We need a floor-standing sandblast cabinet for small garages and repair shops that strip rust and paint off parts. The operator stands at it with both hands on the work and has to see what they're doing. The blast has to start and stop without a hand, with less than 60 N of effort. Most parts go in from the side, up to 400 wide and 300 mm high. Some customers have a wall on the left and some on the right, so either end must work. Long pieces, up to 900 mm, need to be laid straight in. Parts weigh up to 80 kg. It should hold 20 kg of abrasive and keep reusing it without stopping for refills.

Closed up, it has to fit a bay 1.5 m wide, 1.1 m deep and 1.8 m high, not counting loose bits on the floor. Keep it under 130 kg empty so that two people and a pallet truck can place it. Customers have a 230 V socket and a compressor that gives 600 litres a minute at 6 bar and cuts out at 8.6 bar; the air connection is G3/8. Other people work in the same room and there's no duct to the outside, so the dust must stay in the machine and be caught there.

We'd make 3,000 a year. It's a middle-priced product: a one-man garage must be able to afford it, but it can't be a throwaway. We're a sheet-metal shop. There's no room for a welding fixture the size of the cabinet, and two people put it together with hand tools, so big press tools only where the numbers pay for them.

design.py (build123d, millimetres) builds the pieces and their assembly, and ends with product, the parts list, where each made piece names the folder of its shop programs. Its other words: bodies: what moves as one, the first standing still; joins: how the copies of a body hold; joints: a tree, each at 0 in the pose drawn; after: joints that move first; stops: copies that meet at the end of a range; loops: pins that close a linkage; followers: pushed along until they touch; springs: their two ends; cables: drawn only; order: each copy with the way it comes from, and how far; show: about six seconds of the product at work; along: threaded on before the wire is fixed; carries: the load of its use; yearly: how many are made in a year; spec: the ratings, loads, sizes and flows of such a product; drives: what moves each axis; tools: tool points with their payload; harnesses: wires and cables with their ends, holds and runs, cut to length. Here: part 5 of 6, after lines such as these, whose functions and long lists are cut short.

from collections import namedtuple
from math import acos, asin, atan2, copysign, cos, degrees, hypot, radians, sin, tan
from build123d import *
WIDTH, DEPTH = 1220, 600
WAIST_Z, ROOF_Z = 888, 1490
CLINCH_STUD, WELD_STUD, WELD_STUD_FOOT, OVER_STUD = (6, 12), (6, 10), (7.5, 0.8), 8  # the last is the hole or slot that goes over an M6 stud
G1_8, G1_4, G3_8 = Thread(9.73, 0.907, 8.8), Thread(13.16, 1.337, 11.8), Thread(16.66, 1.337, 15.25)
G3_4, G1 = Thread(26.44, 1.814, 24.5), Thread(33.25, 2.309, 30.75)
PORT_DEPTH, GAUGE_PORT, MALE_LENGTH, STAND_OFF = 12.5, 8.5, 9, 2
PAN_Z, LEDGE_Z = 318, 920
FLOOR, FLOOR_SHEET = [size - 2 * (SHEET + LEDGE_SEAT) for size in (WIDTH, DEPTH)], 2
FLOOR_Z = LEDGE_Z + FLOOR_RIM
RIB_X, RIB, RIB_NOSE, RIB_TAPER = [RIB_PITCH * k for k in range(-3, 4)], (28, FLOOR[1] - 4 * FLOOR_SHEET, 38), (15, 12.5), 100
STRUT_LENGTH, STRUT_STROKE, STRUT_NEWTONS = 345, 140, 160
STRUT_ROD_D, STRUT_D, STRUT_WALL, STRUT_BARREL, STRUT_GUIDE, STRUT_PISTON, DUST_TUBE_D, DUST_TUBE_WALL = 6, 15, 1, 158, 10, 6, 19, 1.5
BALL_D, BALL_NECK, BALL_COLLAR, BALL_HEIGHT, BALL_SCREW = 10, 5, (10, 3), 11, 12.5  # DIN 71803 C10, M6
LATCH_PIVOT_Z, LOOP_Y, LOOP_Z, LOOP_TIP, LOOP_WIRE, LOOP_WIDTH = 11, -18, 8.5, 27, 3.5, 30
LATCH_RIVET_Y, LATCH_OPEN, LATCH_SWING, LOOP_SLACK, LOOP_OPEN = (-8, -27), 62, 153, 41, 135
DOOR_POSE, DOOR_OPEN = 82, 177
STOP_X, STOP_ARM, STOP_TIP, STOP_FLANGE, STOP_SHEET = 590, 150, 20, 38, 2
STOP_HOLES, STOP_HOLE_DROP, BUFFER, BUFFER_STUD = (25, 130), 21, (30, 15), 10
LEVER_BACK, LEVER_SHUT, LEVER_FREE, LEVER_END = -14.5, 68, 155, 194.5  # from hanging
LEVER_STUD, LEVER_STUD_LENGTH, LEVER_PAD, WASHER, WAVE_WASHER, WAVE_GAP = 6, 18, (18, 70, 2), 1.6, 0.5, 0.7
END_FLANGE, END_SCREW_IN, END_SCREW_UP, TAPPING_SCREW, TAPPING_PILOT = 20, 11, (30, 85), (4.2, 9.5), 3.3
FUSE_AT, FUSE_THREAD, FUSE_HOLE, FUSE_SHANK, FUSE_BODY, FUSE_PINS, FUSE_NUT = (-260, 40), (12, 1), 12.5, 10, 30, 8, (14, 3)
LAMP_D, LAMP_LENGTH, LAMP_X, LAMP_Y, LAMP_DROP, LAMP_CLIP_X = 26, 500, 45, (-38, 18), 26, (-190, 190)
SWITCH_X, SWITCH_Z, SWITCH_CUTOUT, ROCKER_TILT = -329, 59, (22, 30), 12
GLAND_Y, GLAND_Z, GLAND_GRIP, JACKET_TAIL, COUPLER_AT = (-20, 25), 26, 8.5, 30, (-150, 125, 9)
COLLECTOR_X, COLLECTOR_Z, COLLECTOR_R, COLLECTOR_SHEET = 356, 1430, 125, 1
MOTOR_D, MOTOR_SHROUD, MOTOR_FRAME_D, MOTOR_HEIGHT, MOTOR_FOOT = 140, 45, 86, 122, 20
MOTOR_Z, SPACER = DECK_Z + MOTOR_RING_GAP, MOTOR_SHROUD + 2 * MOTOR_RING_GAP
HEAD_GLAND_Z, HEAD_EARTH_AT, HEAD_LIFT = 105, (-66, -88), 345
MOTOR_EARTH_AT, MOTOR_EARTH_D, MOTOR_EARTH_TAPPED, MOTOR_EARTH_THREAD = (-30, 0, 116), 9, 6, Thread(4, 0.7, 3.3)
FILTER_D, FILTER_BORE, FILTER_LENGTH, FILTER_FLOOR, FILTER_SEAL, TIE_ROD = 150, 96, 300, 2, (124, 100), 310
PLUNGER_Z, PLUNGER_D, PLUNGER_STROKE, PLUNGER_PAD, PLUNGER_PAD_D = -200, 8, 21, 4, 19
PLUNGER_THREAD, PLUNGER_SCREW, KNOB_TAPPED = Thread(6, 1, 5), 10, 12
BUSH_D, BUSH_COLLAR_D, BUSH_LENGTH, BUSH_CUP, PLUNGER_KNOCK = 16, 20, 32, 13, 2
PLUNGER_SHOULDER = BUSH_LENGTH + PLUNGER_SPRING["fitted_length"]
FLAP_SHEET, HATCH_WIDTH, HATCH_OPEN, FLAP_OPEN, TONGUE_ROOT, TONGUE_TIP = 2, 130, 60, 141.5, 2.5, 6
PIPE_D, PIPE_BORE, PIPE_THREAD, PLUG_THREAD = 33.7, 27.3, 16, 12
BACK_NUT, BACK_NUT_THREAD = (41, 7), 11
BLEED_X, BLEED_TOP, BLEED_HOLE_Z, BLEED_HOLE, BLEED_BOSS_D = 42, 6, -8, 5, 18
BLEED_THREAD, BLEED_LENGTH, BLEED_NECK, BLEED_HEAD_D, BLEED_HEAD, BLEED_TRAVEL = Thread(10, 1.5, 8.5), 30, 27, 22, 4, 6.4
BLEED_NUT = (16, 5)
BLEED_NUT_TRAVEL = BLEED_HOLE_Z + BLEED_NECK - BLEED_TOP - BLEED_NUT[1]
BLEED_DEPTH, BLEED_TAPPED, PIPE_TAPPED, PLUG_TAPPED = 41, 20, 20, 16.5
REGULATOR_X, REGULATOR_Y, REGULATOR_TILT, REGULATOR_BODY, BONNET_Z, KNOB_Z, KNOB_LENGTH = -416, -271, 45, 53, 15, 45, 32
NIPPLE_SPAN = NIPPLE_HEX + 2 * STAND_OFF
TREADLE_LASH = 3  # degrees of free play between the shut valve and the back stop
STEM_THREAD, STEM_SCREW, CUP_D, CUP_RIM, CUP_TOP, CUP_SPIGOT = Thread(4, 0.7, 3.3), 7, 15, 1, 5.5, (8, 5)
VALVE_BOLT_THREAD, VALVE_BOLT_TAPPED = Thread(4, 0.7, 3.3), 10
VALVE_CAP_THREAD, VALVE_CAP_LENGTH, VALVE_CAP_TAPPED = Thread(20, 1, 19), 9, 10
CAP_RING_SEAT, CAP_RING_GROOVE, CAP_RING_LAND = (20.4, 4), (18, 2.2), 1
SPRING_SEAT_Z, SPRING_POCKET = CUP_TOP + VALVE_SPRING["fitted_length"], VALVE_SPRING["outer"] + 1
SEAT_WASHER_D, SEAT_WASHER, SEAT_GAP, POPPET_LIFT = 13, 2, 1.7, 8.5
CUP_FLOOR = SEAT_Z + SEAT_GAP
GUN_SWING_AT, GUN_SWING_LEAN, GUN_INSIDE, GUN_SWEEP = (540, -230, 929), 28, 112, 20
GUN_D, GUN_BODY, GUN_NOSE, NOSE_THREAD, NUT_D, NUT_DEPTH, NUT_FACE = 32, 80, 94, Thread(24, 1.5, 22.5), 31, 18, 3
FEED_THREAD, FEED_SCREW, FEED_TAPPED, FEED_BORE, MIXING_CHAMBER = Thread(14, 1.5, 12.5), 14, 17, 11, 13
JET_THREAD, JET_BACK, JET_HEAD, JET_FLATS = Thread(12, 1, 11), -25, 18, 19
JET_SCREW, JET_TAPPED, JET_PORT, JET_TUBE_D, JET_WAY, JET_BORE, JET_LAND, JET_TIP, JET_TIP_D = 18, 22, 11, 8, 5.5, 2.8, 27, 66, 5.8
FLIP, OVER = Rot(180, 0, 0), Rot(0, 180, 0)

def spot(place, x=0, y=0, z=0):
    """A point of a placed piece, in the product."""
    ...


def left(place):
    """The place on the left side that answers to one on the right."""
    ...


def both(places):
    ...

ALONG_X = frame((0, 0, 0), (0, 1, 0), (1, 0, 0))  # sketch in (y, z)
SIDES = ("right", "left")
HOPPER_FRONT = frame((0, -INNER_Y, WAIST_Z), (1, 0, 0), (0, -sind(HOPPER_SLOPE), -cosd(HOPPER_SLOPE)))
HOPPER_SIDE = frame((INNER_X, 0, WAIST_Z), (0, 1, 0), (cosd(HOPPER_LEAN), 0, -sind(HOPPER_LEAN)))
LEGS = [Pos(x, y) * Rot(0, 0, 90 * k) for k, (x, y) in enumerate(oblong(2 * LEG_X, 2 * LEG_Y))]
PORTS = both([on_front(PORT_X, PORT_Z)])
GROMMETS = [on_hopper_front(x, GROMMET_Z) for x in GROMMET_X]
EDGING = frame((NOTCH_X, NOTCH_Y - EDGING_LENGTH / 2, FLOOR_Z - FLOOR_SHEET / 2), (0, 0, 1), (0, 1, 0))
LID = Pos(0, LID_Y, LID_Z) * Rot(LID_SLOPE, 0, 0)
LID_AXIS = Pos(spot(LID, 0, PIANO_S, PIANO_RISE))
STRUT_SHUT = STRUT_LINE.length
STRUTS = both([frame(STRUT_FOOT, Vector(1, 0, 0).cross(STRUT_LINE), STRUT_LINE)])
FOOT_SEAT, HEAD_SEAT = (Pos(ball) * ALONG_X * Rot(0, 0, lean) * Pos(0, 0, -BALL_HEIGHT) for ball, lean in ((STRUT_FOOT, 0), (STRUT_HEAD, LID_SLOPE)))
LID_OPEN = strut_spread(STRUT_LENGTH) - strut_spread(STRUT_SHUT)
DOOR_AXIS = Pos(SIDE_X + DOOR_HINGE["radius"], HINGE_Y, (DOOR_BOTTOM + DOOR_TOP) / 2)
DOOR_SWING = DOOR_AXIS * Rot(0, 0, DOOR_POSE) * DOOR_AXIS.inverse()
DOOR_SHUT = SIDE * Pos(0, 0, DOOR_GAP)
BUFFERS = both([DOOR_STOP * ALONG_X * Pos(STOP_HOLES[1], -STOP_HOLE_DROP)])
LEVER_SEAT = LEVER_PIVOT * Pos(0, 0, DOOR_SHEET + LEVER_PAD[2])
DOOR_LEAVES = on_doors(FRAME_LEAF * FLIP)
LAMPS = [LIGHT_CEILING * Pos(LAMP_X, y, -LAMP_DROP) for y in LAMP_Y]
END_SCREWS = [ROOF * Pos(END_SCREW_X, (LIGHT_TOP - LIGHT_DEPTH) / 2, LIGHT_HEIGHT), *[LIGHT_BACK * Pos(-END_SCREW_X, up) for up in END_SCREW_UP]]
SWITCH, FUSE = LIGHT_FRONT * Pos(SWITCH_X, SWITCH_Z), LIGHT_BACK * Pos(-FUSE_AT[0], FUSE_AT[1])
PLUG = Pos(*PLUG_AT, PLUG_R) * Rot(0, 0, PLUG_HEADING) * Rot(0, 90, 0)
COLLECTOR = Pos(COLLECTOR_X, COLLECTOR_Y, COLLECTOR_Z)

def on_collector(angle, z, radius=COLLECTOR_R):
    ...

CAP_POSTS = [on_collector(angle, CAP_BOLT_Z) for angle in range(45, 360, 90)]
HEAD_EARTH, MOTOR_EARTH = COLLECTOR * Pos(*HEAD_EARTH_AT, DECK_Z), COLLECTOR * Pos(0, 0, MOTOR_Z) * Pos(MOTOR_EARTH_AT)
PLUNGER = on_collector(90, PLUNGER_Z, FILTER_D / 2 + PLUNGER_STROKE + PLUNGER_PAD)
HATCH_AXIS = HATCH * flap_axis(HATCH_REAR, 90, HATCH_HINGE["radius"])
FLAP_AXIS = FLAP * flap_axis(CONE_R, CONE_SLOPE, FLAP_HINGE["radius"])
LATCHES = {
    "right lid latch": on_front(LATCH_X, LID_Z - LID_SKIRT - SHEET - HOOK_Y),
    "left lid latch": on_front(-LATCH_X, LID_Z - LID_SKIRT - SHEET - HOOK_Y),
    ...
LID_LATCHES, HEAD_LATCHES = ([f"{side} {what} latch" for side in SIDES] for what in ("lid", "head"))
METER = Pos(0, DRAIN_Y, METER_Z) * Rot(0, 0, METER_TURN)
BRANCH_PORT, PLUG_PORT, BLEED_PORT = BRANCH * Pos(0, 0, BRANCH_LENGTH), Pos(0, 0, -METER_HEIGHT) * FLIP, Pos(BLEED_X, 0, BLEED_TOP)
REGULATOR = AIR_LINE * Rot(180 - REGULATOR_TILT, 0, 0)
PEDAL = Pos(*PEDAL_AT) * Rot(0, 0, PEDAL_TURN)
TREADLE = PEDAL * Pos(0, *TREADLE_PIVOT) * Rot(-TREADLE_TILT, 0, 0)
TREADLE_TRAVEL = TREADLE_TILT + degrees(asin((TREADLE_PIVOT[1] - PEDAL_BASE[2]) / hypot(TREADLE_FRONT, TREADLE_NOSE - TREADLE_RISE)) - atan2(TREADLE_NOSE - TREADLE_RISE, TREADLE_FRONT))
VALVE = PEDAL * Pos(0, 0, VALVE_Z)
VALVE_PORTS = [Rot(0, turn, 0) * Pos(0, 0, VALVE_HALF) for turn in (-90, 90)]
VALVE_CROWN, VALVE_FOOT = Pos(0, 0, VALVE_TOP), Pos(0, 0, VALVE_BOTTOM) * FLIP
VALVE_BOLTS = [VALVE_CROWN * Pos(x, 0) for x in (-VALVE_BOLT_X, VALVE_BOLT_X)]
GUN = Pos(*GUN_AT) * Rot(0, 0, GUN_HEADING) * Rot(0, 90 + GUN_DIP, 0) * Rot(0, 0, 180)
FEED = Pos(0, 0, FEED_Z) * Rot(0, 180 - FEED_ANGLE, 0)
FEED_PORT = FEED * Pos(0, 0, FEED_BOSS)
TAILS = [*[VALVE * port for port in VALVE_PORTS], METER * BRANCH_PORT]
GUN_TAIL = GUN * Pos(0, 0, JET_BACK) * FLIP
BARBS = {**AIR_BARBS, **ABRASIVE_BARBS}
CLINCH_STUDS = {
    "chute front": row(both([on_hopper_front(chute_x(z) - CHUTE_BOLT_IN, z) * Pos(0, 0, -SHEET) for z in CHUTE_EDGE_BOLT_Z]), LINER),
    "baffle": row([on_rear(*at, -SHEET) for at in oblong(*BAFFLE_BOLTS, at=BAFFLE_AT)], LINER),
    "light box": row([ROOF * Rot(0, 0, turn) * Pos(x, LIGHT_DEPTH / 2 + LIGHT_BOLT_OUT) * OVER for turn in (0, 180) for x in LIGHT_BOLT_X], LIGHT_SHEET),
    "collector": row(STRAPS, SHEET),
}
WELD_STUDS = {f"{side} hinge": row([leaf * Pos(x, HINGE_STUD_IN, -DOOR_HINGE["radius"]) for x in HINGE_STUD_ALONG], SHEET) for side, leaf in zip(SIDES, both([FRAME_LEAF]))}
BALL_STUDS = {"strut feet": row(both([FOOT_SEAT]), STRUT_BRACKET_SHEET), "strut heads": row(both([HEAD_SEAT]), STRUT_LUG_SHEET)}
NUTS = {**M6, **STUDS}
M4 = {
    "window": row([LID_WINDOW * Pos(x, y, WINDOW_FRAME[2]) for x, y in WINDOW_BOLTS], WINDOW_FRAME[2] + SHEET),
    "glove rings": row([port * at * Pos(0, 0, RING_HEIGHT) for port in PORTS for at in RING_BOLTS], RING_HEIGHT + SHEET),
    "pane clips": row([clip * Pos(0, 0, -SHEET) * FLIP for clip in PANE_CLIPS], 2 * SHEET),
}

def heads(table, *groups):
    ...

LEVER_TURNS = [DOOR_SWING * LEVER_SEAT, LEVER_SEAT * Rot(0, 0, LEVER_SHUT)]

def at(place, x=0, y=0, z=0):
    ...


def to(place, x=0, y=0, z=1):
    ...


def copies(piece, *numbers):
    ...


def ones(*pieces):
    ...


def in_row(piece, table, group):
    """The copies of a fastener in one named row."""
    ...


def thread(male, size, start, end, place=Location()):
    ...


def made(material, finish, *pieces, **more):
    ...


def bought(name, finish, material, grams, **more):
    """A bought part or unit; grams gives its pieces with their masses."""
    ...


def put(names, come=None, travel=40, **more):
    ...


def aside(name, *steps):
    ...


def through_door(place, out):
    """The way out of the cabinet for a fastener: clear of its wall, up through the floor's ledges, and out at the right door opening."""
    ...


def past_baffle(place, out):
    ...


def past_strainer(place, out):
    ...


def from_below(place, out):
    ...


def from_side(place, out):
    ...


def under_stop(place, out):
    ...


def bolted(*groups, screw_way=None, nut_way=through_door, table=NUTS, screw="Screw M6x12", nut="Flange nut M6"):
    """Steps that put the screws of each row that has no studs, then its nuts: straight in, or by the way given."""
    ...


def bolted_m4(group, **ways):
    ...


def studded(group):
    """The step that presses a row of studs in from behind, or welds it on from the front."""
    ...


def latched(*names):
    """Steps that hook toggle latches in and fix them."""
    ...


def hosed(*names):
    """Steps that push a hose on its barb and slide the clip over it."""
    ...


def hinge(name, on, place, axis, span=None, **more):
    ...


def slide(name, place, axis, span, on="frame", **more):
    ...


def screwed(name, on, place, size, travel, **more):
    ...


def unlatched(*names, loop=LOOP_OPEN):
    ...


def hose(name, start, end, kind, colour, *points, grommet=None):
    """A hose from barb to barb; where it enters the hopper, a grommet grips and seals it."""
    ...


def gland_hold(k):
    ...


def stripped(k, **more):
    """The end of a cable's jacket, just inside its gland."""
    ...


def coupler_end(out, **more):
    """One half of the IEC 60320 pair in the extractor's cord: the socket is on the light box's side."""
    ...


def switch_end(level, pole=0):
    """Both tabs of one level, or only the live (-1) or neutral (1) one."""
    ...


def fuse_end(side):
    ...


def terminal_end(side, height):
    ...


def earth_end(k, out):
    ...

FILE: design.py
def pair(live, neutral, start, end, size, amps):
    return [[live, f"{start}.1", f"{end}.1", f"{size} mm2 brown", amps], [neutral, f"{start}.2", f"{end}.2", f"{size} mm2 blue", amps]]


def cord(size, live, neutral, start, end, amps):
    return {"kind": f"3x{size} cable", "from": start, "to": end, "cores": [[live, "1", "1", "brown", amps], [neutral, "2", "2", "blue", amps], ["PE", "3", "3", "green-yellow", 0]]}


RED, BLACK, ZINC, STEEL = "#df3d18 paint", "#2e2e2e plastic", "zinc steel", "steel DC01"
UP, DOWN, RIGHT, LEFT, BEHIND, BEFORE = (0, 0, 1), (0, 0, -1), (1, 0, 0), (-1, 0, 0), (0, 1, 0), (0, -1, 0)
GAS_STRUT = f"damped gas strut {STRUT_ROD_D}/{STRUT_D}, {STRUT_LENGTH} long, stroke {STRUT_STROKE}, {STRUT_NEWTONS} N, with wiper, dust tube and sealed M6 ball joints"
VACUUM_MOTOR = "flow-through vacuum motor with fan and thermal cut-out 230 V 1200 W"
CHAMBER_MIDDLE = (0, 50, (LEDGE_Z + ROOF_Z) / 2)
LATCH_NUMBER = {name: k + 1 for k, name in enumerate(LATCHES)}
LATCH_BASE = dict(zip(LATCHES, [*copies("Latch base", 1, 2, 3, 4), *copies("Drum latch base", 1, 2)]))
MOTOR_NUTS, ROD_NUTS, BUFFER_NUTS = (copies("Flange nut M6", *[len(heads(NUTS)) + k for k in numbers]) for numbers in ((1, 2, 3), (4, 5), (6, 7)))
STRAP_STUDS = in_row("Stud M6", CLINCH_STUDS, "collector")
STUD_NUTS = copies("Nut M4", *[len(heads(M4)) + k for k in range(1, 6)])
DOORS = (("right", 1, DOOR_SWING * DOOR_SHUT, LEVER_TURNS[0]), ("left", 2, left(DOOR_SHUT), left(LEVER_TURNS[1])))
REGULATOR_PORTS = [thread(False, size, REGULATOR_BODY / 2, REGULATOR_BODY / 2 - depth, Rot(*turn))
                   for size, depth, turn in ((G3_8, PORT_DEPTH, (0, -90, 0)), (G3_8, PORT_DEPTH, (0, 90, 0)), (G1_8, GAUGE_PORT, (-90, 0, 0)))]
BARBED = dict(zip(BARBS, ["Hose elbow-1", *copies("Hose tail", 1, 2), "Gun tail-1", "Hose tail-3", "Feed tube-1"]))
HOSE_ENDS = [*copies("Air hose end", 1, 2, 3, 4), *copies("Abrasive hose end", 1, 2)]
HOSE_JOINTS = {name: (BARBED[name], end, f"Hose clip-{k}") for k, (name, end) in enumerate(zip(BARBS, HOSE_ENDS), 1)}
GUN_SWING = Pos(*GUN_SWING_AT) * Rot(GUN_SWING_LEAN, 0, 0)

product = {
    "name": "Blast cabinet, 420 litres",
    "yearly": 3000,
    "pieces": {
        **made(STEEL, RED, "Front panel", "Rear panel", "Side frame right", "Side frame left", "Roof", "Outlet baffle", "Hopper front", "Rear ledge", "Hopper side right",
               "Hopper side left", "Hopper pan", "Chute right", "Chute left", "Vent hood", "Leg", "Foot plate", "Leg brace", "Lid", "Latch keeper", "Door right", "Door left",
               "Door stiffener", "Door stop", "Lever pad", "Strike plate", "Light hood", "Light end right", "Light end left", "Pane clip",
               "Collector shell", "Collector rim", "Inlet deflector", "Collector cone", "Collector strap", "Dust flap", "Motor deck", "Head shell", "Collector cap", "Drain hatch",
               "Strainer", "Strut lug", "Strut bracket right", "Strut bracket left", "Pedal base", "Pedal housing", "Treadle"),
        **made("galvanised steel DX51D", ZINC, "Work floor", "Floor rib", "Motor clamp", "Filter plate"),
        **made("mild steel S235", RED, "Door lever right", "Door lever left", "Regulator bracket", "Collector inlet", "Filter spigot", "Filter bridge", "Plunger bush", "Cap post",
               "Inlet socket"),
        **made("mild steel S235", RED, "Hatch pipe", threads=[thread(True, G1, BACK_NUT_THREAD, -PIPE_THREAD)]),
        **made("cold-heading steel C10C", ZINC, "Pedal pin"),
        **made("mild steel S235", ZINC, "Motor spacer"),
        **made("mild steel S235", "chrome", "Feed tube", threads=[thread(True, FEED_THREAD, 0, -FEED_SCREW)]),
        **made("free-cutting steel 11SMnPb30", ZINC, "Plunger", threads=[thread(True, PLUNGER_THREAD, PLUNGER_SHOULDER, PLUNGER_SHOULDER + PLUNGER_SCREW)]),
        **made("free-cutting steel 11SMnPb30", ZINC, "Plunger knob", threads=[thread(False, PLUNGER_THREAD, 0, KNOB_TAPPED)]),
        **made("free-cutting steel 11SMnPb30", ZINC, "Bleed screw", threads=[thread(True, BLEED_THREAD, 0, BLEED_NECK)]),
        **made("aluminium 1050-H14", "aluminium", "Rating plate"),
        **made("ABS", BLACK, "Window frame", "Glove ring"),
        **made("TPE", "#c8201c plastic", "Lever grip"),
        **made("PET", "clear", "Window film", "Lamp film"),
        **made("foam", "black foam", "Window gasket", "Lid seal front", "Lid seal side", "Lid seal top", "Glove seal", "Door gasket", "Lamp gasket", "Flap pad", "Head gasket",
               "Filter seal", "Hatch pad", "Motor ring"),
        **made("rubber NBR", "black rubber", "Seat washer"),
        **made("rubber EPDM", "black rubber", "Floor edging", "Rod seal"),
        **made("stainless steel 304", "stainless steel", "Valve spring", "Plunger spring"),
        **made("aluminium A356", "aluminium", "Metering body", threads=[thread(False, G1, 0, -PIPE_TAPPED), thread(False, G3_4, 0, -PLUG_TAPPED, PLUG_PORT),
                                                                        thread(False, G3_8, 0, -PORT_DEPTH, BRANCH_PORT), thread(False, BLEED_THREAD, 0, -BLEED_TAPPED, BLEED_PORT)]),
        **made("aluminium A356", "aluminium", "Gun body", threads=[thread(False, JET_THREAD, 0, JET_TAPPED), thread(True, NOSE_THREAD, GUN_BODY, GUN_NOSE),
                                                                   thread(False, FEED_THREAD, 0, -FEED_TAPPED, FEED_PORT)]),
        **made("steel C45", "blackened steel", "Air jet", threads=[thread(True, JET_THREAD, JET_BACK + JET_HEAD, JET_SCREW), thread(False, G1_4, JET_BACK, JET_BACK + JET_PORT)]),
        **made("brass C360", "brass", "Nozzle nut", threads=[thread(False, NOSE_THREAD, -NUT_DEPTH, 0)]),
        **made("brass C360", "brass", "Valve cap", threads=[thread(True, VALVE_CAP_THREAD, -CAP_RING_LAND - CAP_RING_GROOVE[1], -VALVE_CAP_LENGTH)]),
        **made("brass C360", "brass", "Poppet", threads=[thread(True, STEM_THREAD, CUP_FLOOR, CUP_FLOOR + STEM_SCREW)]),
        **made("brass C360", "brass", "Poppet cup", threads=[thread(False, STEM_THREAD, CUP_FLOOR, CUP_TOP + CUP_SPIGOT[1])]),
        **made("brass CW617N", "brass", "Valve body", threads=[thread(False, VALVE_CAP_THREAD, -CAP_RING_SEAT[1], -VALVE_CAP_TAPPED, VALVE_CROWN),
                                                               *[thread(False, G3_8, 0, -PORT_DEPTH, port) for port in VALVE_PORTS],
                                                               *[thread(False, VALVE_BOLT_THREAD, 0, -VALVE_BOLT_TAPPED, bolt) for bolt in VALVE_BOLTS]]),
        **made("ceramic Al2O3", "#d9c9a3 plastic", "Nozzle"),

        **bought("toughened glass pane 606 x 276 x 4", "clear", "glass", {"Window pane": 1720}),
        **bought("toughened glass pane 630 x 116 x 4", "clear", "glass", {"Lamp pane": 730}),
        **bought("steel piano hinge 1216 x 40 x 1", RED, "steel", {"Lid hinge fixed": 400, "Lid hinge moving": 190}),
        **bought("steel piano hinge 450 x 50 x 1.5", RED, "steel", {"Door hinge fixed": 275, "Door hinge moving": 175}),
        **bought("steel butt hinge 130 x 64 x 1.5", RED, "steel", {"Hatch hinge fixed": 82, "Hatch hinge moving": 56}),
        **bought("steel butt hinge 36 x 56 x 1.5", RED, "steel", {"Flap hinge fixed": 21, "Flap hinge moving": 13}),
        **bought(GAS_STRUT, "black paint", "steel", {"Strut rod": 75, "Strut cylinder": 85}),
        **bought(GAS_STRUT, ZINC, "steel", {"Ball stud": 9}, threads=[thread(True, (6, 1), 0, -BALL_SCREW)]),
        **bought("adjustable over-centre toggle latch 80 mm, 100 kg", ZINC, "steel", {"Latch base": 10, "Drum latch base": 10, "Latch lever": 17, "Latch loop": 13}),
        **bought("blast cabinet glove, right, lined rubber, 176 cuff", "#9c9ca6 plastic", "rubber", {"Glove right": 330}),
        **bought("blast cabinet glove, left, lined rubber, 176 cuff", "#9c9ca6 plastic", "rubber", {"Glove left": 330}),
        **bought("worm-drive hose clip 170-190 x 12", "stainless steel", "stainless steel", {"Glove clamp": 55}),
        **bought("rubber sealing grommet 16 for a 26 hole", "black rubber", "rubber", {"Hose grommet": 5}),
        **bought("rubber buffer 30 x 15, 55 Shore A, with a steel stud M6 x 10", "black rubber", "rubber", {"Door buffer": 24}, threads=[thread(True, (6, 1), 0, -BUFFER_STUD)]),
        **bought("rubber grommet 63.5 for a 70 hole", "black rubber", "rubber", {"Inlet grommet": 12}),
        **bought("LED tube lamp with driver 230 V 9 W, 500 mm, class II", "white plastic", "PC", {"Lamp": 110}),
        **bought("spring clip for a 26 mm tube", ZINC, "spring steel", {"Lamp clip": 5}, flexible=True),
        **bought("two-pole snap-in rocker switch 250 V 16 A, 22 x 30", BLACK, "PA6", {"Switch body": 14}),
        **bought("two-pole snap-in rocker switch 250 V 16 A, 22 x 30", "#e0453c plastic", "PC", {"Switch rocker": 3}),
        **bought("panel fuse holder 250 V 10 A with a 5 x 20 fuse T 8 A", BLACK, "PA6", {"Fuse holder": 8}, threads=[thread(True, FUSE_THREAD, 0, -FUSE_SHANK)]),
        **bought("panel nut M12x1", BLACK, "PA6", {"Holder nut": 0.3}, threads=[thread(False, FUSE_THREAD, 0, FUSE_NUT[1])]),
        **bought("moulded mains plug CEE 7/7 250 V 16 A", BLACK, "PVC", {"Mains plug": 45}),
        **bought("push-in terminal block, 2 poles x 4 entries, 250 V 16 A", "white plastic", "PA6", {"Terminal block": 12}),
        **bought(VACUUM_MOTOR, ZINC, "steel", {"Motor case": 1050}, threads=[thread(False, MOTOR_EARTH_THREAD, 0, -MOTOR_EARTH_TAPPED, Pos(MOTOR_EARTH_AT))]),
        **bought(VACUUM_MOTOR, ZINC, "steel", {"Motor rotor": 450}),
        **bought("pleated polyester filter cartridge 150 x 300", "white plastic", "PET", {"Filter": 620}),
        **bought("air pressure regulator G3/8, 0.5 to 10 bar", "aluminium", "aluminium", {"Regulator body": 280}, threads=REGULATOR_PORTS),
        **bought("air pressure regulator G3/8, 0.5 to 10 bar", BLACK, "acetal (POM)", {"Regulator bonnet": 95, "Regulator knob": 20}),
        **bought("pressure gauge 40 mm, 0 to 10 bar, R1/8 taper back entry", BLACK, "steel", {"Gauge": 60}, threads=[thread(True, G1_8, STAND_OFF / 2, -7)]),
        **bought("hexagon nipple R3/8 taper", "nickel", "brass", {"Nipple": 30},
                 threads=[thread(True, G3_8, STAND_OFF, -MALE_LENGTH, end) for end in (FLIP, Pos(0, 0, -NIPPLE_SPAN))]),
        **bought("elbow hose barb R3/8 taper x 10", "brass", "brass", {"Hose elbow": 65}, threads=[thread(True, G3_8, STAND_OFF, -MALE_LENGTH, ALONG_X)]),
        **bought("hose barb R3/8 taper x 10", "brass", "brass", {"Hose tail": 30}, threads=[thread(True, G3_8, STAND_OFF, -MALE_LENGTH)]),
        **bought("hose barb R1/4 taper x 10", "brass", "brass", {"Gun tail": 21}, threads=[thread(True, G1_4, STAND_OFF, -MALE_LENGTH)]),
        **bought("pipe back nut G1", ZINC, "steel", {"Back nut": 35}, threads=[thread(False, G1, 0, BACK_NUT[1])]),
        # The ends belong to the hoses under "harnesses" and are no purchase of their own
        **bought("end of a black antistatic rubber air hose 10 x 16, 20 bar", "black rubber", "rubber NBR", {"Air hose end": 3}),
        **bought("end of a clear antistatic polyurethane hose 10 x 16", "clear", "TPE", {"Abrasive hose end": 3}),
        **bought("worm-drive hose clip 12-20 x 9", "stainless steel", "stainless steel", {"Hose clip": 12}),
        **bought("hexagon head plug G3/4", ZINC, "steel", {"Drain plug": 85}, threads=[thread(True, G3_4, 0, -PLUG_THREAD)]),
        **bought("serrated flange nut DIN 6923 M6", ZINC, "steel", {"Flange nut M6": 3.3}, threads=[thread(False, (6, 1), 0, 6)]),
        **bought("serrated lock washer DIN 6798 A 4.3", ZINC, "spring steel", {"Lock washer M4": 0.15}),
        **bought("serrated lock washer DIN 6798 A 5.3", ZINC, "spring steel", {"Lock washer M5": 0.25}),
        **bought("large washer ISO 7093 M6, 18 x 6.4 x 1.6", ZINC, "steel", {"Wide washer": 2.8}),
        **bought("steel weld stud ISO 13918 PT M6 x 10", "steel", "steel", {"Weld stud": 2.1}, threads=[thread(True, (6, 1), -WELD_STUD_FOOT[1], -WELD_STUD[1])]),
        **bought("gland lock nut M16x1.5", BLACK, "PA6", {"Gland nut": 1}, threads=[thread(False, (16, 1.5), 0, 4)]),
        "Stud M6": {"bought": "STUD M{}x{}".format(*CLINCH_STUD), "finish": RED},  # its flush head is coated with the panel
        **{f"Screw {size}": {"bought": f"ISO7045 {size}"} for size in ("M6x12", "M6x16", "M6x60", "M5x10", "M4x16", "M4x10")},
        **{piece: {"bought": name} for piece, name in {
            "Nut M4": "ISO10511 M4", "Earth nut": "ISO10511 M4", "Earth screw": "ISO7045 M4x8", "Lock nut M6": "ISO7040 M6", "Washer M6": "ISO7089 M6", "Wave washer": "DIN137 M6",
            "Button screw": "ISO7380 M6x12", "Wing nut": "DIN315 M6", "Jet nut": "ISO4035 M12x1", "Bleed nut": "ISO4035 M10", "E-clip": "DIN6799 5", "Tapping screw": "TAPPING {}x{}".format(*TAPPING_SCREW),
            "Lever stud": f"STUD M6x{LEVER_STUD_LENGTH}", "Stud M4": "STUD M4x10", "Earth stud": "STUD M4x10", "Filter rod": f"ROD M6x{TIE_ROD}", "Cable gland": "GLAND M16",
            "Rivet long": "RIVET 3x3", "Rivet short": "RIVET 3x2.5", "Cap O-ring": "ORING 18x1.5", "Stem O-ring": "ORING 4x1.2", "Nozzle O-ring": "ORING 12x2"}.items()},
    },
    "bodies": {
        "frame": ones("Front panel"),
        "lid": [*ones("Lid", "Window frame", "Window gasket", "Window pane", "Window film", "Lid seal front", "Lid seal top", "Lid hinge moving"), *copies("Lid seal side", 1, 2),
                *copies("Strut lug", 1, 2), *in_row("Ball stud", BALL_STUDS, "strut heads"), *in_row("Flange nut M6", NUTS, "strut heads"),
                *copies("Latch keeper", 1, 2), *in_row("Screw M4x16", M4, "window"), *in_row("Nut M4", M4, "window")],
        **{f"{side} strut {part}": [f"Strut {part}-{k}"] for k, side in enumerate(SIDES, 1) for part in ("rod", "cylinder")},
        **{f"{side} door": [f"Door {side}-1", *[f"{piece}-{k}" for piece in ("Door gasket", "Door stiffener", "Door hinge moving", "Lever stud", "Lever pad", "Wave washer", "Washer M6", "Lock nut M6")]]
           for side, k, _, _ in DOORS},
        **{f"{side} lever": [f"Door lever {side}-1", f"Lever grip-{k}"] for side, k, _, _ in DOORS},
        **{name: [f"Latch lever-{k}"] for name, k in LATCH_NUMBER.items()},
        **{f"{name} loop": [f"Latch loop-{k}"] for name, k in LATCH_NUMBER.items()},
        "hatch": [*ones("Drain hatch", "Strainer", "Hatch pad", "Hatch hinge moving", "Hatch pipe", "Back nut", "Metering body", "Drain plug"), *HOSE_JOINTS["meter"]],
        "bleed": ones("Bleed screw"),
        "bleed lock": ones("Bleed nut"),
        "dust flap": ones("Dust flap", "Flap pad", "Flap hinge moving"),
        "motor head": [*ones("Motor deck", "Head gasket", "Head shell", "Collector cap", "Motor case", "Motor clamp", "Filter spigot", "Filter bridge", "Filter rod", "Filter"),
                       *ones("Filter plate", "Rod seal", "Wide washer", "Wing nut", "Earth screw"), *copies("Filter seal", 1, 2), *copies("Lock washer M5", 1, 2, 3, 4),
                       *copies("Cap post", 1, 2, 3, 4), *copies("Screw M5x10", 1, 2, 3, 4), *copies("Motor ring", 1, 2), *copies("Motor spacer", 1, 2, 3), *copies("Screw M6x60", 1, 2, 3),
                       *copies("Latch keeper", 3, 4), *MOTOR_NUTS, *ROD_NUTS, "Lock washer M4-7", "Cable gland-3", "Gland nut-3", "Earth stud-2", "Earth nut-2"],
        "fan": ones("Motor rotor"),
        "plunger": ones("Plunger", "Plunger knob"),
        "treadle": ones("Treadle"),
        "poppet": ones("Poppet", "Poppet cup", "Seat washer", "Stem O-ring"),
        "pressure knob": ones("Regulator knob"),
        "switch": ones("Switch rocker"),
        "gun": [*ones("Gun body", "Air jet", "Jet nut", "Nozzle O-ring", "Nozzle", "Nozzle nut"), *HOSE_JOINTS["jet"], *HOSE_JOINTS["feed"]],
    },
    "joins": [
        # Spot welds on laps, studs by capacitor discharge, MIG or TIG elsewhere
        *[[stud, f"Door hinge fixed-{k}", "weld"] for k, group in enumerate(WELD_STUDS, 1) for stud in in_row("Weld stud", WELD_STUDS, group)],
        *[[f"Foot plate-{k}", f"Leg-{k}", "weld"] for k in range(1, 5)],
        *[[f"Floor rib-{k + 1}", "Work floor-1", "weld"] for k in range(len(RIB_X))],
        *[[piece, "Lid-1", "weld"] for piece in ("Lid hinge moving-1", *copies("Strut lug", 1, 2), *copies("Latch keeper", 1, 2))],
        *[[f"{piece}-{k}", f"Door {side}-1", "weld"] for side, k, _, _ in DOORS for piece in ("Door stiffener", "Lever pad", "Door hinge moving")],
        *[[piece, "Collector shell-1", "weld"] for piece in (*ones("Collector rim", "Inlet deflector", "Collector cone", "Collector inlet", "Plunger bush"), *copies("Collector strap", 1, 2, 3, 4))],
        *[[piece, "Motor deck-1", "weld"] for piece in (*ones("Head shell", "Filter spigot"), *copies("Latch keeper", 3, 4))],
        *[[f"Cap post-{k}", "Head shell-1", "weld"] for k in range(1, 5)],
        *[[*ones(a, b), "weld"] for a, b in (("Flap hinge fixed", "Collector cone"), ("Flap hinge moving", "Dust flap"), ("Hatch hinge moving", "Drain hatch"),
                                             ("Hatch pipe", "Drain hatch"), ("Inlet socket", "Regulator bracket"), ("Pedal housing", "Pedal base"), ("Filter bridge", "Filter spigot"))],
        [LATCH_BASE["flap latch"], "Collector cone-1", "weld"], ["Strainer-1", "Drain hatch-1", "weld"],
        # Self-adhesive foam, film and plate
        ["Rating plate-1", "Light hood-1", "glue"], *[[seal, "Front panel-1", "glue"] for seal in copies("Glove seal", 1, 2)],
        *[[piece, "Lid-1", "glue"] for piece in ("Lid seal front-1", "Lid seal side-1", "Lid seal side-2", "Window gasket-1")],
        *[[f"Door gasket-{k}", f"Door {side}-1", "glue"] for side, k, _, _ in DOORS],
        *[[*ones(a, b), "glue"] for a, b in (("Lid seal top", "Lid hinge moving"), ("Window film", "Window pane"), ("Lamp film", "Lamp pane"), ("Lamp gasket", "Roof"),
                                             ("Hatch pad", "Drain hatch"), ("Flap pad", "Dust flap"), ("Head gasket", "Motor deck"), ("Filter seal", "Motor deck"))],
        ["Motor ring-1", "Motor deck-1", "glue"], ["Motor ring-2", "Motor clamp-1", "glue"], ["Filter seal-2", "Filter plate-1", "glue"],
        # Self-clinching studs; their ribbed heads, which lock into the sheet, are left undrawn
        *[[stud, "Light hood-1", "press"] for stud in (*copies("Stud M4", 1, 2, 3, 4, 5), "Earth stud-1")],
        *[[stud, sheet, "press"] for group, sheet in zip(CLINCH_STUDS, ones("Hopper front", "Rear panel", "Roof")) for stud in in_row("Stud M6", CLINCH_STUDS, group)],
        *[[stud, f"Collector strap-{k}", "press"] for k, stud in enumerate(STRAP_STUDS, 1)],
        ["Earth stud-2", "Motor deck-1", "press"], ["Earth stud-3", "Roof-1", "press"],
        *[[f"Lever stud-{k}", f"Door {side}-1", "press"] for side, k, _, _ in DOORS],
        # Stretched on, clipped or laid in
        *[[f"Lever grip-{k}", f"Door lever {side}-1", "press"] for side, k, _, _ in DOORS],
        *[[f"Glove {part}-{k}", f"Glove {side}-1", join] for side, k, _, _ in DOORS for part, join in (("clamp", "clamp"), ("ring", "press"))],
        *[[f"Lamp clip-{k}", f"Lamp-{(k + 1) // 2}", "clamp"] for k in range(1, 5)],
        *[join for tail, end, clip in HOSE_JOINTS.values() for join in ([end, tail, "press"], [clip, end, "clamp"])],
        ["Switch body-1", "Light hood-1", "snap"],
        ["Lamp pane-1", "Lamp gasket-1", "rests"],  # and its four clips press it down
        ["Floor edging-1", "Work floor-1", "clamp"],  # no screw: its rubber lips pinch the sheet
        *[["Work floor-1", plate, "rests"] for plate in ones("Hopper front", "Rear ledge", "Hopper side right", "Hopper side left")],
    ],
    "joints": [
        hinge("right door", "frame", DOOR_AXIS, UP, [-DOOR_POSE, DOOR_OPEN - DOOR_POSE], after={"right lever": LEVER_FREE, "gun": GUN_INSIDE}),
        hinge("left door", "frame", left(DOOR_AXIS), DOWN, [0, DOOR_OPEN], after={"left lever": LEVER_FREE - LEVER_SHUT}),
        hinge("right lever", "right door", LEVER_TURNS[0], UP, [LEVER_BACK, LEVER_END], holds_by=["Wave washer-1", "Door lever right-1"]),
        hinge("left lever", "left door", left(LEVER_SEAT), DOWN, [0, LEVER_END - LEVER_SHUT], holds_by=["Wave washer-2", "Door lever left-1"]),
        hinge("lid", "frame", LID_AXIS, LEFT, [0, LID_OPEN], after=unlatched(*LID_LATCHES), holds_by=ones("Strut cylinder", "Strut rod")),
        *[joint for side, strut in zip(SIDES, STRUTS) for joint in (
            hinge(f"{side} strut rod", "frame", strut, BEHIND), slide(f"{side} strut cylinder", strut, UP, [0, STRUT_LENGTH - STRUT_SHUT], on=f"{side} strut rod"))],
        *[hinge(name, "frame", latch * Pos(0, 0, LATCH_PIVOT_Z), LEFT, [0, LATCH_SWING], after={f"{name} loop": LOOP_OPEN},
                holds_by=[LATCH_BASE[name], f"Latch lever-{LATCH_NUMBER[name]}"]) for name, latch in LATCHES.items()],
        *[hinge(f"{name} loop", name, latch * Pos(0, LOOP_Y, LOOP_Z), RIGHT, slack=True) for name, latch in LATCHES.items()],
        # Unlatched, the hatch hangs free, and only the abrasive hose ends its swing; the range is what the hose allows with ease
        hinge("hatch", "frame", HATCH_AXIS, RIGHT, [0, HATCH_OPEN], after=unlatched("hatch latch"), holds_by=["Latch loop-3", "Drain hatch-1"]),
        hinge("dust flap", "frame", FLAP_AXIS, RIGHT, [0, FLAP_OPEN], after=unlatched("flap latch"), holds_by=["Latch loop-4", "Dust flap-1"]),
        screwed("bleed", "hatch", METER * Pos(BLEED_X, 0), BLEED_THREAD, (-BLEED_TRAVEL, BLEED_TOP + BLEED_NUT[1] - BLEED_HOLE_Z), comes_out=True,
                after={"bleed lock": 360 * BLEED_NUT_TRAVEL / BLEED_THREAD.pitch}, holds_by=ones("Bleed nut", "Metering body")),
        screwed("bleed lock", "bleed", METER * BLEED_PORT, BLEED_THREAD, (0, BLEED_NUT_TRAVEL)),
        slide("motor head", COLLECTOR, UP, [0, HEAD_LIFT], comes_out=True, holds_by="hand", after=unlatched(*HEAD_LATCHES)),
        hinge("fan", "motor head", COLLECTOR * Pos(0, 0, MOTOR_Z + MOTOR_SHROUD), UP),
        slide("plunger", PLUNGER, DOWN, [0, PLUNGER_STROKE]),
        hinge("treadle", "frame", TREADLE, RIGHT, [-TREADLE_LASH, TREADLE_TRAVEL]),
        slide("poppet", VALVE, UP, [0, POPPET_LIFT]),
        hinge("pressure knob", "frame", REGULATOR * Pos(0, 0, KNOB_Z), UP, holds_by=ones("Regulator bonnet", "Regulator knob")),
        hinge("switch", "frame", SWITCH, LEFT, [0, 2 * ROCKER_TILT], holds_by=ones("Switch body", "Switch rocker")),
        hinge("gun", "frame", GUN_SWING, UP, slack=True, holds_by="hand"),
    ],
    "loops": [{"between": [f"{side} strut cylinder", "lid"], "at": at(strut, z=STRUT_SHUT), "axis": RIGHT} for side, strut in zip(SIDES, STRUTS)],
    "stops": [
        *[{"joint": "lid", "at": LID_OPEN, "between": [f"Strut cylinder-{k}", f"Strut rod-{k}"]} for k in (1, 2)],
        {"joint": "right door", "at": DOOR_OPEN - DOOR_POSE, "between": ["Door right-1", "Door buffer-1"]},
        {"joint": "left door", "at": DOOR_OPEN, "between": ["Door left-1", "Door buffer-2"]},
        {"joint": "treadle", "at": TREADLE_TRAVEL, "between": ones("Treadle", "Pedal base")},
        {"joint": "treadle", "at": -TREADLE_LASH, "between": ["Treadle-1", "Pedal pin-2"]},
        {"joint": "plunger", "at": 0, "between": ones("Plunger", "Plunger bush")},
        {"joint": "plunger", "at": PLUNGER_STROKE, "between": ones("Plunger", "Filter")},
        {"joint": "poppet", "at": 0, "between": ones("Seat washer", "Valve body")},
        {"joint": "left lever", "at": 0, "between": ["Door lever left-1", "Strike plate-2"]},
    ],
    "followers": [{"joint": "poppet", "between": ones("Poppet", "Treadle"), "toward": -1}],
    "springs": [
        {"copy": "Valve spring-1", "from": ["poppet", at(VALVE, z=CUP_TOP)], "to": ["frame", at(VALVE, z=SPRING_SEAT_Z)]},
        {"copy": "Plunger spring-1", "from": ["frame", at(PLUNGER, z=BUSH_LENGTH)], "to": ["plunger", at(PLUNGER, z=PLUNGER_SHOULDER)]},
    ],
    "drives": [{"joint": "fan", "by": ones("Motor case", "Motor rotor"), "rated": 0.3, "peak": 0.9, "speed": 120000, "brake": False}],
    "tools": [{"on": "Work floor-1", "at": [0, 0, FLOOR_Z], "payload_kg": 100}],
    "carries": [{"on": ["Work floor-1"], "newtons": 1000}],
    # Supply: 230 V, 5.3 A from the plug, through an 8 A fuse in the live core, to the two-pole rocker, then to the terminal block, which feeds both 9 W lamps and the 1200 W extractor.
    # Earth: cord to the light hood's stud, from there a lead each to the cabinet's roof and to the motor deck, and from the deck one to the motor's frame.
    # The light box's ends and the collector's cap are bonded through three and four screws with lock washers on bare seats. The other panels, the floor, the collector and the regulator
    # are bonded to the roof through bare seats, 0.1 ohm at most; the gun through its antistatic air hoses, 1 megohm at most.
    # Air: 6.2 to 8.6 bar from the inlet socket through regulator and pedal valve to the jet.
    # The light box is wired on the bench; the earth lead's far end and its nut go on as the box is mounted
    "harnesses": [
        hose("Supply hose", "regulator", "pedal in", "black antistatic rubber air hose", "black", 955,
             [-385, -275, 535], [-420, -285, 435], [-470, -300, 330], [-500, -315, 230], [-495, -320, 155], [-455, -320, 80], [-380, -310, 45], [-295, -290, 35], [-205, -272, 50]),
        hose("Gun air hose", "pedal out", "jet", "black antistatic rubber air hose", "black", 915,
             [100, -288, 62], [200, -280, 80], [300, -270, 130], [370, -250, 215], [410, -225, 330], [410, -190, 450], at(GROMMETS[1], z=60), "grommet", 1200,
             [390, 10, 685], [385, 100, 735], [420, 175, 780], [480, 150, 815], [500, 40, 830], [496, -90, 835], [497, -190, 870],
             [506, -222, 935], [532, -228, 1005], [595, -210, 1028], [650, -205, 1000], [710, -215, 962], grommet=2),
        hose("Abrasive hose", "meter", "feed", "clear antistatic PU hose", "clear", 820,
             [155, 132, 203], [205, 65, 205], [245, -15, 262], [285, -85, 360], [315, -128, 472], at(GROMMETS[0], z=50), "grommet", 1280,
             [330, 20, 680], [350, 120, 710], [420, 185, 735], [505, 150, 765], [535, 40, 795], [530, -70, 815], [520, -150, 860],
             [533, -185, 935], [548, -185, 1020], [605, -175, 1060], [670, -185, 1048], [715, -208, 1025], grommet=1),
        {"name": "Mains cord", "after": "Lamp-1",
         "ends": {"plug": {"on": "Mains plug-1", "by": "mould", "at": at(PLUG), "out": to(PLUG, z=-1)}, "jacket": stripped(1),
                  "fuse": fuse_end(-1), "switch": switch_end(-1, 1), "earth": earth_end(1, BEFORE)},
         "holds": {"gland": gland_hold(1)},
         "runs": [["plug", 1910, [-610, 365, 25], [-590, 328, 110], [-560, 322, 550], [-400, 325, 1150], [-390, 320, 1470], [-425, 260, 1500], [-465, 180, 1496], [-440, 138, 1505],
                   "gland", JACKET_TAIL, "jacket"], {"via": ["jacket", 115, "fuse"], "cover": "sleeve"}, {"via": ["jacket", 50, "switch"], "cover": "sleeve"}, ["jacket", 120, "earth"]],
         "cables": [cord("1.0", "L", "N", "plug", "jacket", 5.3)],
         "wires": [["L", "jacket.1", "fuse.1", "1.0 mm2 brown", 5.3], ["N", "jacket.2", "switch.1", "1.0 mm2 blue", 5.3], ["PE", "jacket.3", "earth.1", "1.0 mm2 green-yellow"]]},
        {"name": "Earth lead", "after": "Lamp-1", "ends": {"hood": earth_end(1, BEHIND), "roof": earth_end(3, RIGHT)}, "runs": [["hood", 300, "roof"]],
         "wires": [["PE", "hood.1", "roof.1", "1.0 mm2 green-yellow"]]},
        {"name": "Fuse lead", "after": "Lamp-1", "ends": {"fuse": fuse_end(1), "switch": switch_end(-1, -1)}, "runs": [{"via": ["fuse", 115, "switch"], "cover": "sleeve"}],
         "wires": [["L fused", "fuse.1", "switch.1", "1.0 mm2 brown", 5.3]]},
        {"name": "Switch leads", "after": "Lamp-1", "ends": {"switch": switch_end(1), "block": terminal_end(-1, 6)}, "runs": [{"via": ["switch", 95, "block"], "cover": "sleeve"}],
         "wires": pair("L1", "N1", "switch", "block", "1.0", 5.3)},
        *[{"name": f"Lamp leads {k}", "after": "Lamp-1", "runs": [["block", length, "lamp"]], "wires": pair("L1", "N1", "block", "lamp", "0.75", 0.05),
           "ends": {"block": terminal_end(1, 6 * k), "lamp": {"on": f"Lamp-{k}", "by": "lead", "at": at(lamp, x=-LAMP_LENGTH / 2), "out": LEFT}}} for k, lamp, length in zip((1, 2), LAMPS, (85, 65))],
        {"name": "Extractor lead", "after": "Lamp-1",
         "ends": {"block": terminal_end(-1, 12), "earth": earth_end(1, RIGHT), "jacket": stripped(2), "socket": coupler_end(LEFT, mates="Motor cord.plug")},
         "holds": {"gland": gland_hold(2)},
         "runs": [{"via": ["block", 110, "jacket"], "cover": "sleeve"}, ["earth", 120, "jacket"],
                  ["jacket", JACKET_TAIL, "gland", 375, [-425, 200, 1510], [-430, 255, 1500], [-380, 282, 1495], "socket"]],
         "cables": [cord("1.0", "L1", "N1", "jacket", "socket", 5.2)],
         "wires": [*pair("L1", "N1", "block", "jacket", "1.0", 5.2), ["PE", "earth.1", "jacket.3", "1.0 mm2 green-yellow"]]},
        {"name": "Motor cord", "after": "@motor head",
         "ends": {"plug": coupler_end(RIGHT, mates="Extractor lead.socket"), "jacket": stripped(3, body="motor head"), "frame": earth_end(2, (-0.8, 0.6, 0)),
                  "motor": {"on": "Motor case-1", "by": "spade 4.8", "at": at(COLLECTOR, -MOTOR_FRAME_D / 2, 0, MOTOR_Z + 85), "out": LEFT, "row": BEHIND, "pitch": 10}},
         "holds": {"gland": gland_hold(3)},
         "runs": [["plug", 700, [-50, 310, 1495], [-20, 360, 1400], [50, 410, 1310], [120, 437, 1400], [150, 437, 1490], "gland", JACKET_TAIL, "jacket"],
                  {"via": ["jacket", 52, "motor"], "cover": "sleeve"}, {"via": ["jacket", 150, at(COLLECTOR, -92, -28, 88), at(COLLECTOR, -104, -38, 55), "frame"], "cover": "sleeve"}],
         "cables": [cord("1.0", "L1", "N1", "plug", "jacket", 5.2)],
         "wires": [*pair("L1", "N1", "jacket", "motor", "1.0", 5.2), ["PE", "jacket.3", "frame.1", "1.0 mm2 green-yellow"]]},
        {"name": "Motor earth lead", "after": "@motor head",
         "ends": {"deck": earth_end(2, (0.8, -0.6, 0)), "motor": {"on": "Earth screw-1", "by": "ring M4", "at": at(MOTOR_EARTH), "out": BEFORE, "row": UP}},
         "holds": {"shell": {"by": "tape", "on": "Head shell-1", "at": at(on_collector(255, 65), z=-COLLECTOR_SHEET - 1.5), "along": UP}},
         "runs": [["deck", 80, "shell", 145, "motor"]], "wires": [["PE", "deck.1", "motor.1", "1.0 mm2 green-yellow"]]},
    ],
    "order": [
        # Hopper
        put("Hopper front-1"), studded("chute front"),

        put("Vent hood-1", to(HOPPER_FRONT, z=-1)), *bolted("vent hood"),
        put(copies("Hose grommet", 1, 2), to(HOPPER_FRONT)),
        put(ones("Hopper side right", "Hopper side left"), BEHIND, 600), *bolted("hopper front", nut_way=from_side),
        put("Hopper pan-1", BEHIND, 200), *bolted("pan front", "pan ends"),
        aside("rear panel", put("Rear panel-1"), studded("baffle")), put("@rear panel", BEHIND, 100), *bolted("hopper rear", nut_way=from_side), *bolted("pan rear"),
        *[put(f"Chute {side}-1", path=[to(wall, 0, 30, 0), [0, 0, 170], [0, -80, 0], [0, 0, 450]]) for side, wall in zip(SIDES, both([HOPPER_SIDE]))],
        *bolted("chutes", "chute rear", "chute feet", "chute front"),
        # Walls and stand
        put("Rear ledge-1", path=[[0, 0, 60], [0, -20, 0], [0, 0, 560]]), put("Vent hood-2", BEFORE), *bolted("rear vent hood", nut_way=None),
        put("Side frame right-1", RIGHT, 100), put("Side frame left-1", LEFT, 100), put("Front panel-1", BEFORE, 100),
        *bolted("waist", "corners", "front corners"),
        *[step for k, leg in enumerate(LEGS, 1) for step in (aside(f"leg {k}", put(f"Leg-{k}"), put(f"Foot plate-{k}", DOWN)), put(f"@leg {k}", to(leg, -1, -1, 0), 250))],
        *bolted("legs"), *bolted("rear legs", nut_way=from_below),
        *[put(f"Leg brace-{k}", path=[[0, 0, -450], [-150 * side, 0, 0], [0, -DEPTH, 0]]) for k, side in ((1, 1), (2, -1))], *bolted("braces", nut_way=from_below),
        # Hatch and metering valve
        aside("hatch", put("Drain hatch-1"), put("Hatch pipe-1", DOWN), put("Strainer-1", UP), put(ones("Hatch hinge fixed", "Hatch hinge moving"), BEHIND), put("Hatch pad-1", UP, 60),
              aside("bleed", put("Bleed screw-1"), put("Bleed nut-1", DOWN)),
              aside("metering valve", put("Metering body-1"), put("@bleed", UP), put("Drain plug-1", DOWN), put("Hose tail-3", to(TAILS[2])), *hosed("meter")),
              put("Back nut-1", DOWN), put("@metering valve", DOWN)),
        put("@hatch", DOWN, 60), *bolted("hatch hinge", nut_way=past_strainer), *latched("hatch latch"),
        # Glove ports
        put(copies("Glove seal", 1, 2), BEFORE), put(copies("Glove ring", 1, 2), BEFORE, 60), *bolted_m4("glove rings"),
        # Roof and light box
        aside("roof", put("Roof-1"), studded("light box"), put("Earth stud-3", DOWN), put("Earth nut-3", UP)), put("@roof", UP), *bolted("roof", "roof lip"),
        *[put(f"Strut bracket {side}-1", path=[[0, 0, -30], to(seat, z=-60), [0, -DEPTH, 0]]) for side, seat in zip(SIDES, both([FOOT_SEAT]))], *bolted("strut brackets"),
        put("Lamp gasket-1", UP),
        aside("lamp pane", put("Lamp pane-1"), put("Lamp film-1", DOWN)), put("@lamp pane", UP),
        put(copies("Pane clip", 1, 2, 3, 4), UP), *bolted_m4("pane clips", screw_way=through_door, nut_way=None),
        aside("light box", put("Light hood-1"), put("Light end right-1", RIGHT), put("Light end left-1", LEFT),
              *[put(copies(piece, k, k + len(END_SCREWS)), to(screw)) for k, screw in enumerate(END_SCREWS, 1) for piece in ("Lock washer M4", "Tapping screw")],
              put([*copies("Stud M4", 1, 2, 3, 4, 5), "Earth stud-1"], UP), put("Rating plate-1", BEFORE), put("Fuse holder-1", to(FUSE), 50), put("Holder nut-1", to(FUSE, z=-1), 50),
              put([*copies("Lamp clip", 1, 2, 3, 4), "Terminal block-1"], DOWN, 120), put([*STUD_NUTS, "Earth nut-1"], DOWN, 120),
              put(ones("Switch body", "Switch rocker"), BEFORE), put(copies("Cable gland", 1, 2), LEFT), put(copies("Gland nut", 1, 2), RIGHT, 14),
              put(copies("Lamp", 1, 2), DOWN, 120)),
        put("@light box", UP), *bolted("light box", nut_way=None),
        # Doors
        *[step for (side, k, door, lever), leaf in zip(DOORS, DOOR_LEAVES) for step in (
            aside(f"{side} door", put(f"Door {side}-1"), put(f"Door stiffener-{k}", to(door, z=-1)), put(f"Lever pad-{k}", to(door)),
                  put([f"Door hinge fixed-{k}", f"Door hinge moving-{k}"], to(leaf, 0, 1, 0)), studded(f"{side} hinge"), put(f"Lever stud-{k}", to(door, z=-1)),
                  put(f"Door gasket-{k}", path=[to(leaf, 0, -60, 0), to(door, z=-40)]),  # the gasket is stuck on with the hinge open
                  *[put(piece, to(door)) for piece in (f"Door lever {side}-1", f"Wave washer-{k}", f"Washer M6-{k}", f"Lock nut M6-{k}")],
                  put(f"Lever grip-{k}", to(lever, 0, -1, 0), 130)),
            put(f"@{side} door", RIGHT if side == "right" else LEFT, 100), *bolted(f"{side} hinge"))],
        put(copies("Strike plate", 1, 2), BEFORE), *bolted("strikes"),
        # Collector
        aside("dust flap", put("Dust flap-1"), put(ones("Flap hinge fixed", "Flap hinge moving"), BEFORE)),
        aside("collector", put("Collector shell-1"), put("Inlet deflector-1", UP, 200), put("Collector rim-1", UP), put("Collector cone-1", DOWN),
              *[step for k, stud in enumerate(STRAP_STUDS, 1) for step in (aside(f"strap {k}", put(f"Collector strap-{k}"), put(stud, BEHIND, 18)), put(f"@strap {k}", BEFORE))],
              put("Collector inlet-1", BEFORE), put("Plunger bush-1", BEHIND),
              put("@dust flap", DOWN), *latched("flap latch"), put("Flap pad-1", RIGHT, 120),  # the pad is stuck on with the flap open
              put("Plunger-1", path=[[0, -100, 0], [0, 0, 250]]), put("Plunger spring-1", BEHIND, 60), put("Plunger knob-1", BEHIND)),
        put("Inlet grommet-1", BEHIND), put("@collector", BEHIND), *bolted("collector"),
        put("Outlet baffle-1", path=[[0, -160, 0], [WIDTH, 0, 0]]), *bolted("baffle", nut_way=past_baffle),
        aside("motor head", put("Motor deck-1"), put(["Filter spigot-1", "Earth stud-2"], DOWN), put("Filter bridge-1", DOWN), put("Head shell-1", UP),
              put("Latch keeper-3", RIGHT), put("Latch keeper-4", LEFT), *[put(f"Cap post-{k}", to(post)) for k, post in enumerate(CAP_POSTS, 1)],
              put(ROD_NUTS[0], UP, 200), put("Filter rod-1", DOWN), put(ROD_NUTS[1], DOWN, TIE_ROD),
              put(["Motor ring-1", *copies("Motor spacer", 1, 2, 3)], UP, 170), put(ones("Motor case", "Motor rotor"), UP, 170), put("Motor ring-2", UP, 170),
              put("Motor clamp-1", UP, 170), put("Earth nut-2", UP, 200), put("Lock washer M4-7", UP, 80), put("Earth screw-1", UP, 80),
              put(copies("Screw M6x60", 1, 2, 3), DOWN, 90), put(MOTOR_NUTS, UP, 120), put("Cable gland-3", LEFT), put("Gland nut-3", RIGHT, 14),
              put(ones("Head gasket", "Filter seal"), DOWN, 340), put("Filter-1", DOWN, 340),
              aside("filter plate", put("Filter plate-1"), put("Filter seal-2", UP)), *[put(piece, DOWN) for piece in ("@filter plate", *ones("Rod seal", "Wide washer", "Wing nut"))]),
        put("@motor head", UP, 420), *latched(*HEAD_LATCHES),
        put("Collector cap-1", UP, 70), *[put(f"{piece}-{k}", to(post)) for k, post in enumerate(CAP_POSTS, 1) for piece in ("Lock washer M5", "Screw M5x10")],
        # Door stops
        put("Door stop-1", RIGHT, STOP_ARM), put("Door stop-2", LEFT, STOP_ARM), *bolted("door stops", screw_way=through_door, nut_way=under_stop),
        *[step for k, buffer in enumerate(BUFFERS) for step in (put(f"Door buffer-{k + 1}", to(buffer)), put(BUFFER_NUTS[k], to(buffer, z=-1), 18))],
        # Floor: in at the open door. In use it comes out likewise at the left one, away from the hoses, with the gloves drawn out of their ports
        aside("floor", put("Work floor-1"), put(copies("Floor rib", *range(1, len(RIB_X) + 1)), DOWN), put("Floor edging-1", to(EDGING, 0, 1, 0))),
        put("@floor", turn={"at": [0, -FLOOR[1] / 2, FLOOR_Z], "axis": RIGHT, "angle": 46}, path=[[0, 82, 54], [1300, 0, 0]]),
        # Gloves
        *[step for side, k, _, _ in DOORS for step in (aside(f"{side} glove", put(f"Glove {side}-1"), put(f"Glove clamp-{k}", BEFORE)),
                                                       put(f"@{side} glove", path=[[0, 36, 0], [-spot(PORTS[k - 1]).X, 0, 120], [0, 0, 240], [0, -DEPTH, 0]]))],
        # Lid
        aside("lid", put("Lid-1"), put(copies("Strut lug", 1, 2), to(LID, z=-1)), put(ones("Lid hinge fixed", "Lid hinge moving"), to(LID, z=-1)), put(copies("Latch keeper", 1, 2), DOWN),
              put("Window gasket-1", to(LID)), put("Window pane-1", to(LID)), put("Window frame-1", to(LID)), *bolted_m4("window", nut_way=None),
              *[put(piece, to(LID, z=-1)) for piece in ("Window film-1", "Lid seal top-1", copies("Lid seal side", 1, 2), "Lid seal front-1")]),
        put("@lid", to(LID), 300), *bolted("lid hinge"),
        # The struts go on at their full length, with the lid held open
        *[put([f"Strut rod-{k}", f"Strut cylinder-{k}", *copies("Ball stud", k, k + 2)], path=[to(strut, 0, BALL_SCREW + 1, 0), [0, 120, -180], [WIDTH + 100, 0, 0]])
          for k, strut in enumerate(STRUTS, 1)],
        *bolted(*BALL_STUDS), *latched(*LID_LATCHES),
        # Regulator, pedal and gun
        aside("regulator", put("Regulator bracket-1"), put("Inlet socket-1", BEHIND), put("Nipple-1", RIGHT), put(ones("Regulator body", "Regulator bonnet", "Regulator knob"), RIGHT),
              put("Gauge-1", to(REGULATOR, 0, 1, 0)), put("Hose elbow-1", RIGHT), *hosed("regulator")),
        put("@regulator", path=[[0, 10, 0], [160, 0, 0], [0, -150, 0]]), *bolted("bracket", nut_way=from_below),
        aside("poppet", put("Poppet-1"), put("Seat washer-1", UP), put("Poppet cup-1", UP), put("Stem O-ring-1", DOWN)),
        aside("valve", put("Valve body-1"), put("@poppet", UP, 70), put("Valve spring-1", UP), put("Cap O-ring-1", UP), put("Valve cap-1", UP)),
        aside("pedal", put("Pedal base-1"), put("Pedal housing-1", UP), put("@valve", path=[[0, 0, -5], to(PEDAL, 0, 90, 0)]), put(copies("Screw M4x10", 5, 6), UP),
              *[put(f"Hose tail-{k}", to(TAILS[k - 1])) for k in (1, 2)], *hosed("pedal in", "pedal out"),
              put("Treadle-1", to(TREADLE, 0, -1, 0), 120), put(copies("Pedal pin", 1, 2), to(PEDAL, 1, 0, 0), 110), put(copies("E-clip", 1, 2), to(PEDAL, 0, -1, 0), 14)),
        put("@pedal", BEFORE, 300),
        aside("gun", put("Gun body-1"), aside("jet", put("Air jet-1"), put("Jet nut-1", to(GUN), 80), put("Gun tail-1", to(GUN_TAIL)), *hosed("jet")),
              put("@jet", to(GUN_TAIL), 80), *[put(piece, to(GUN)) for piece in ones("Nozzle O-ring", "Nozzle", "Nozzle nut")],
              put("Feed tube-1", to(GUN * FEED)), *hosed("feed")),
        put("@gun", BEFORE, 200), put("Mains plug-1", BEHIND),
    ],
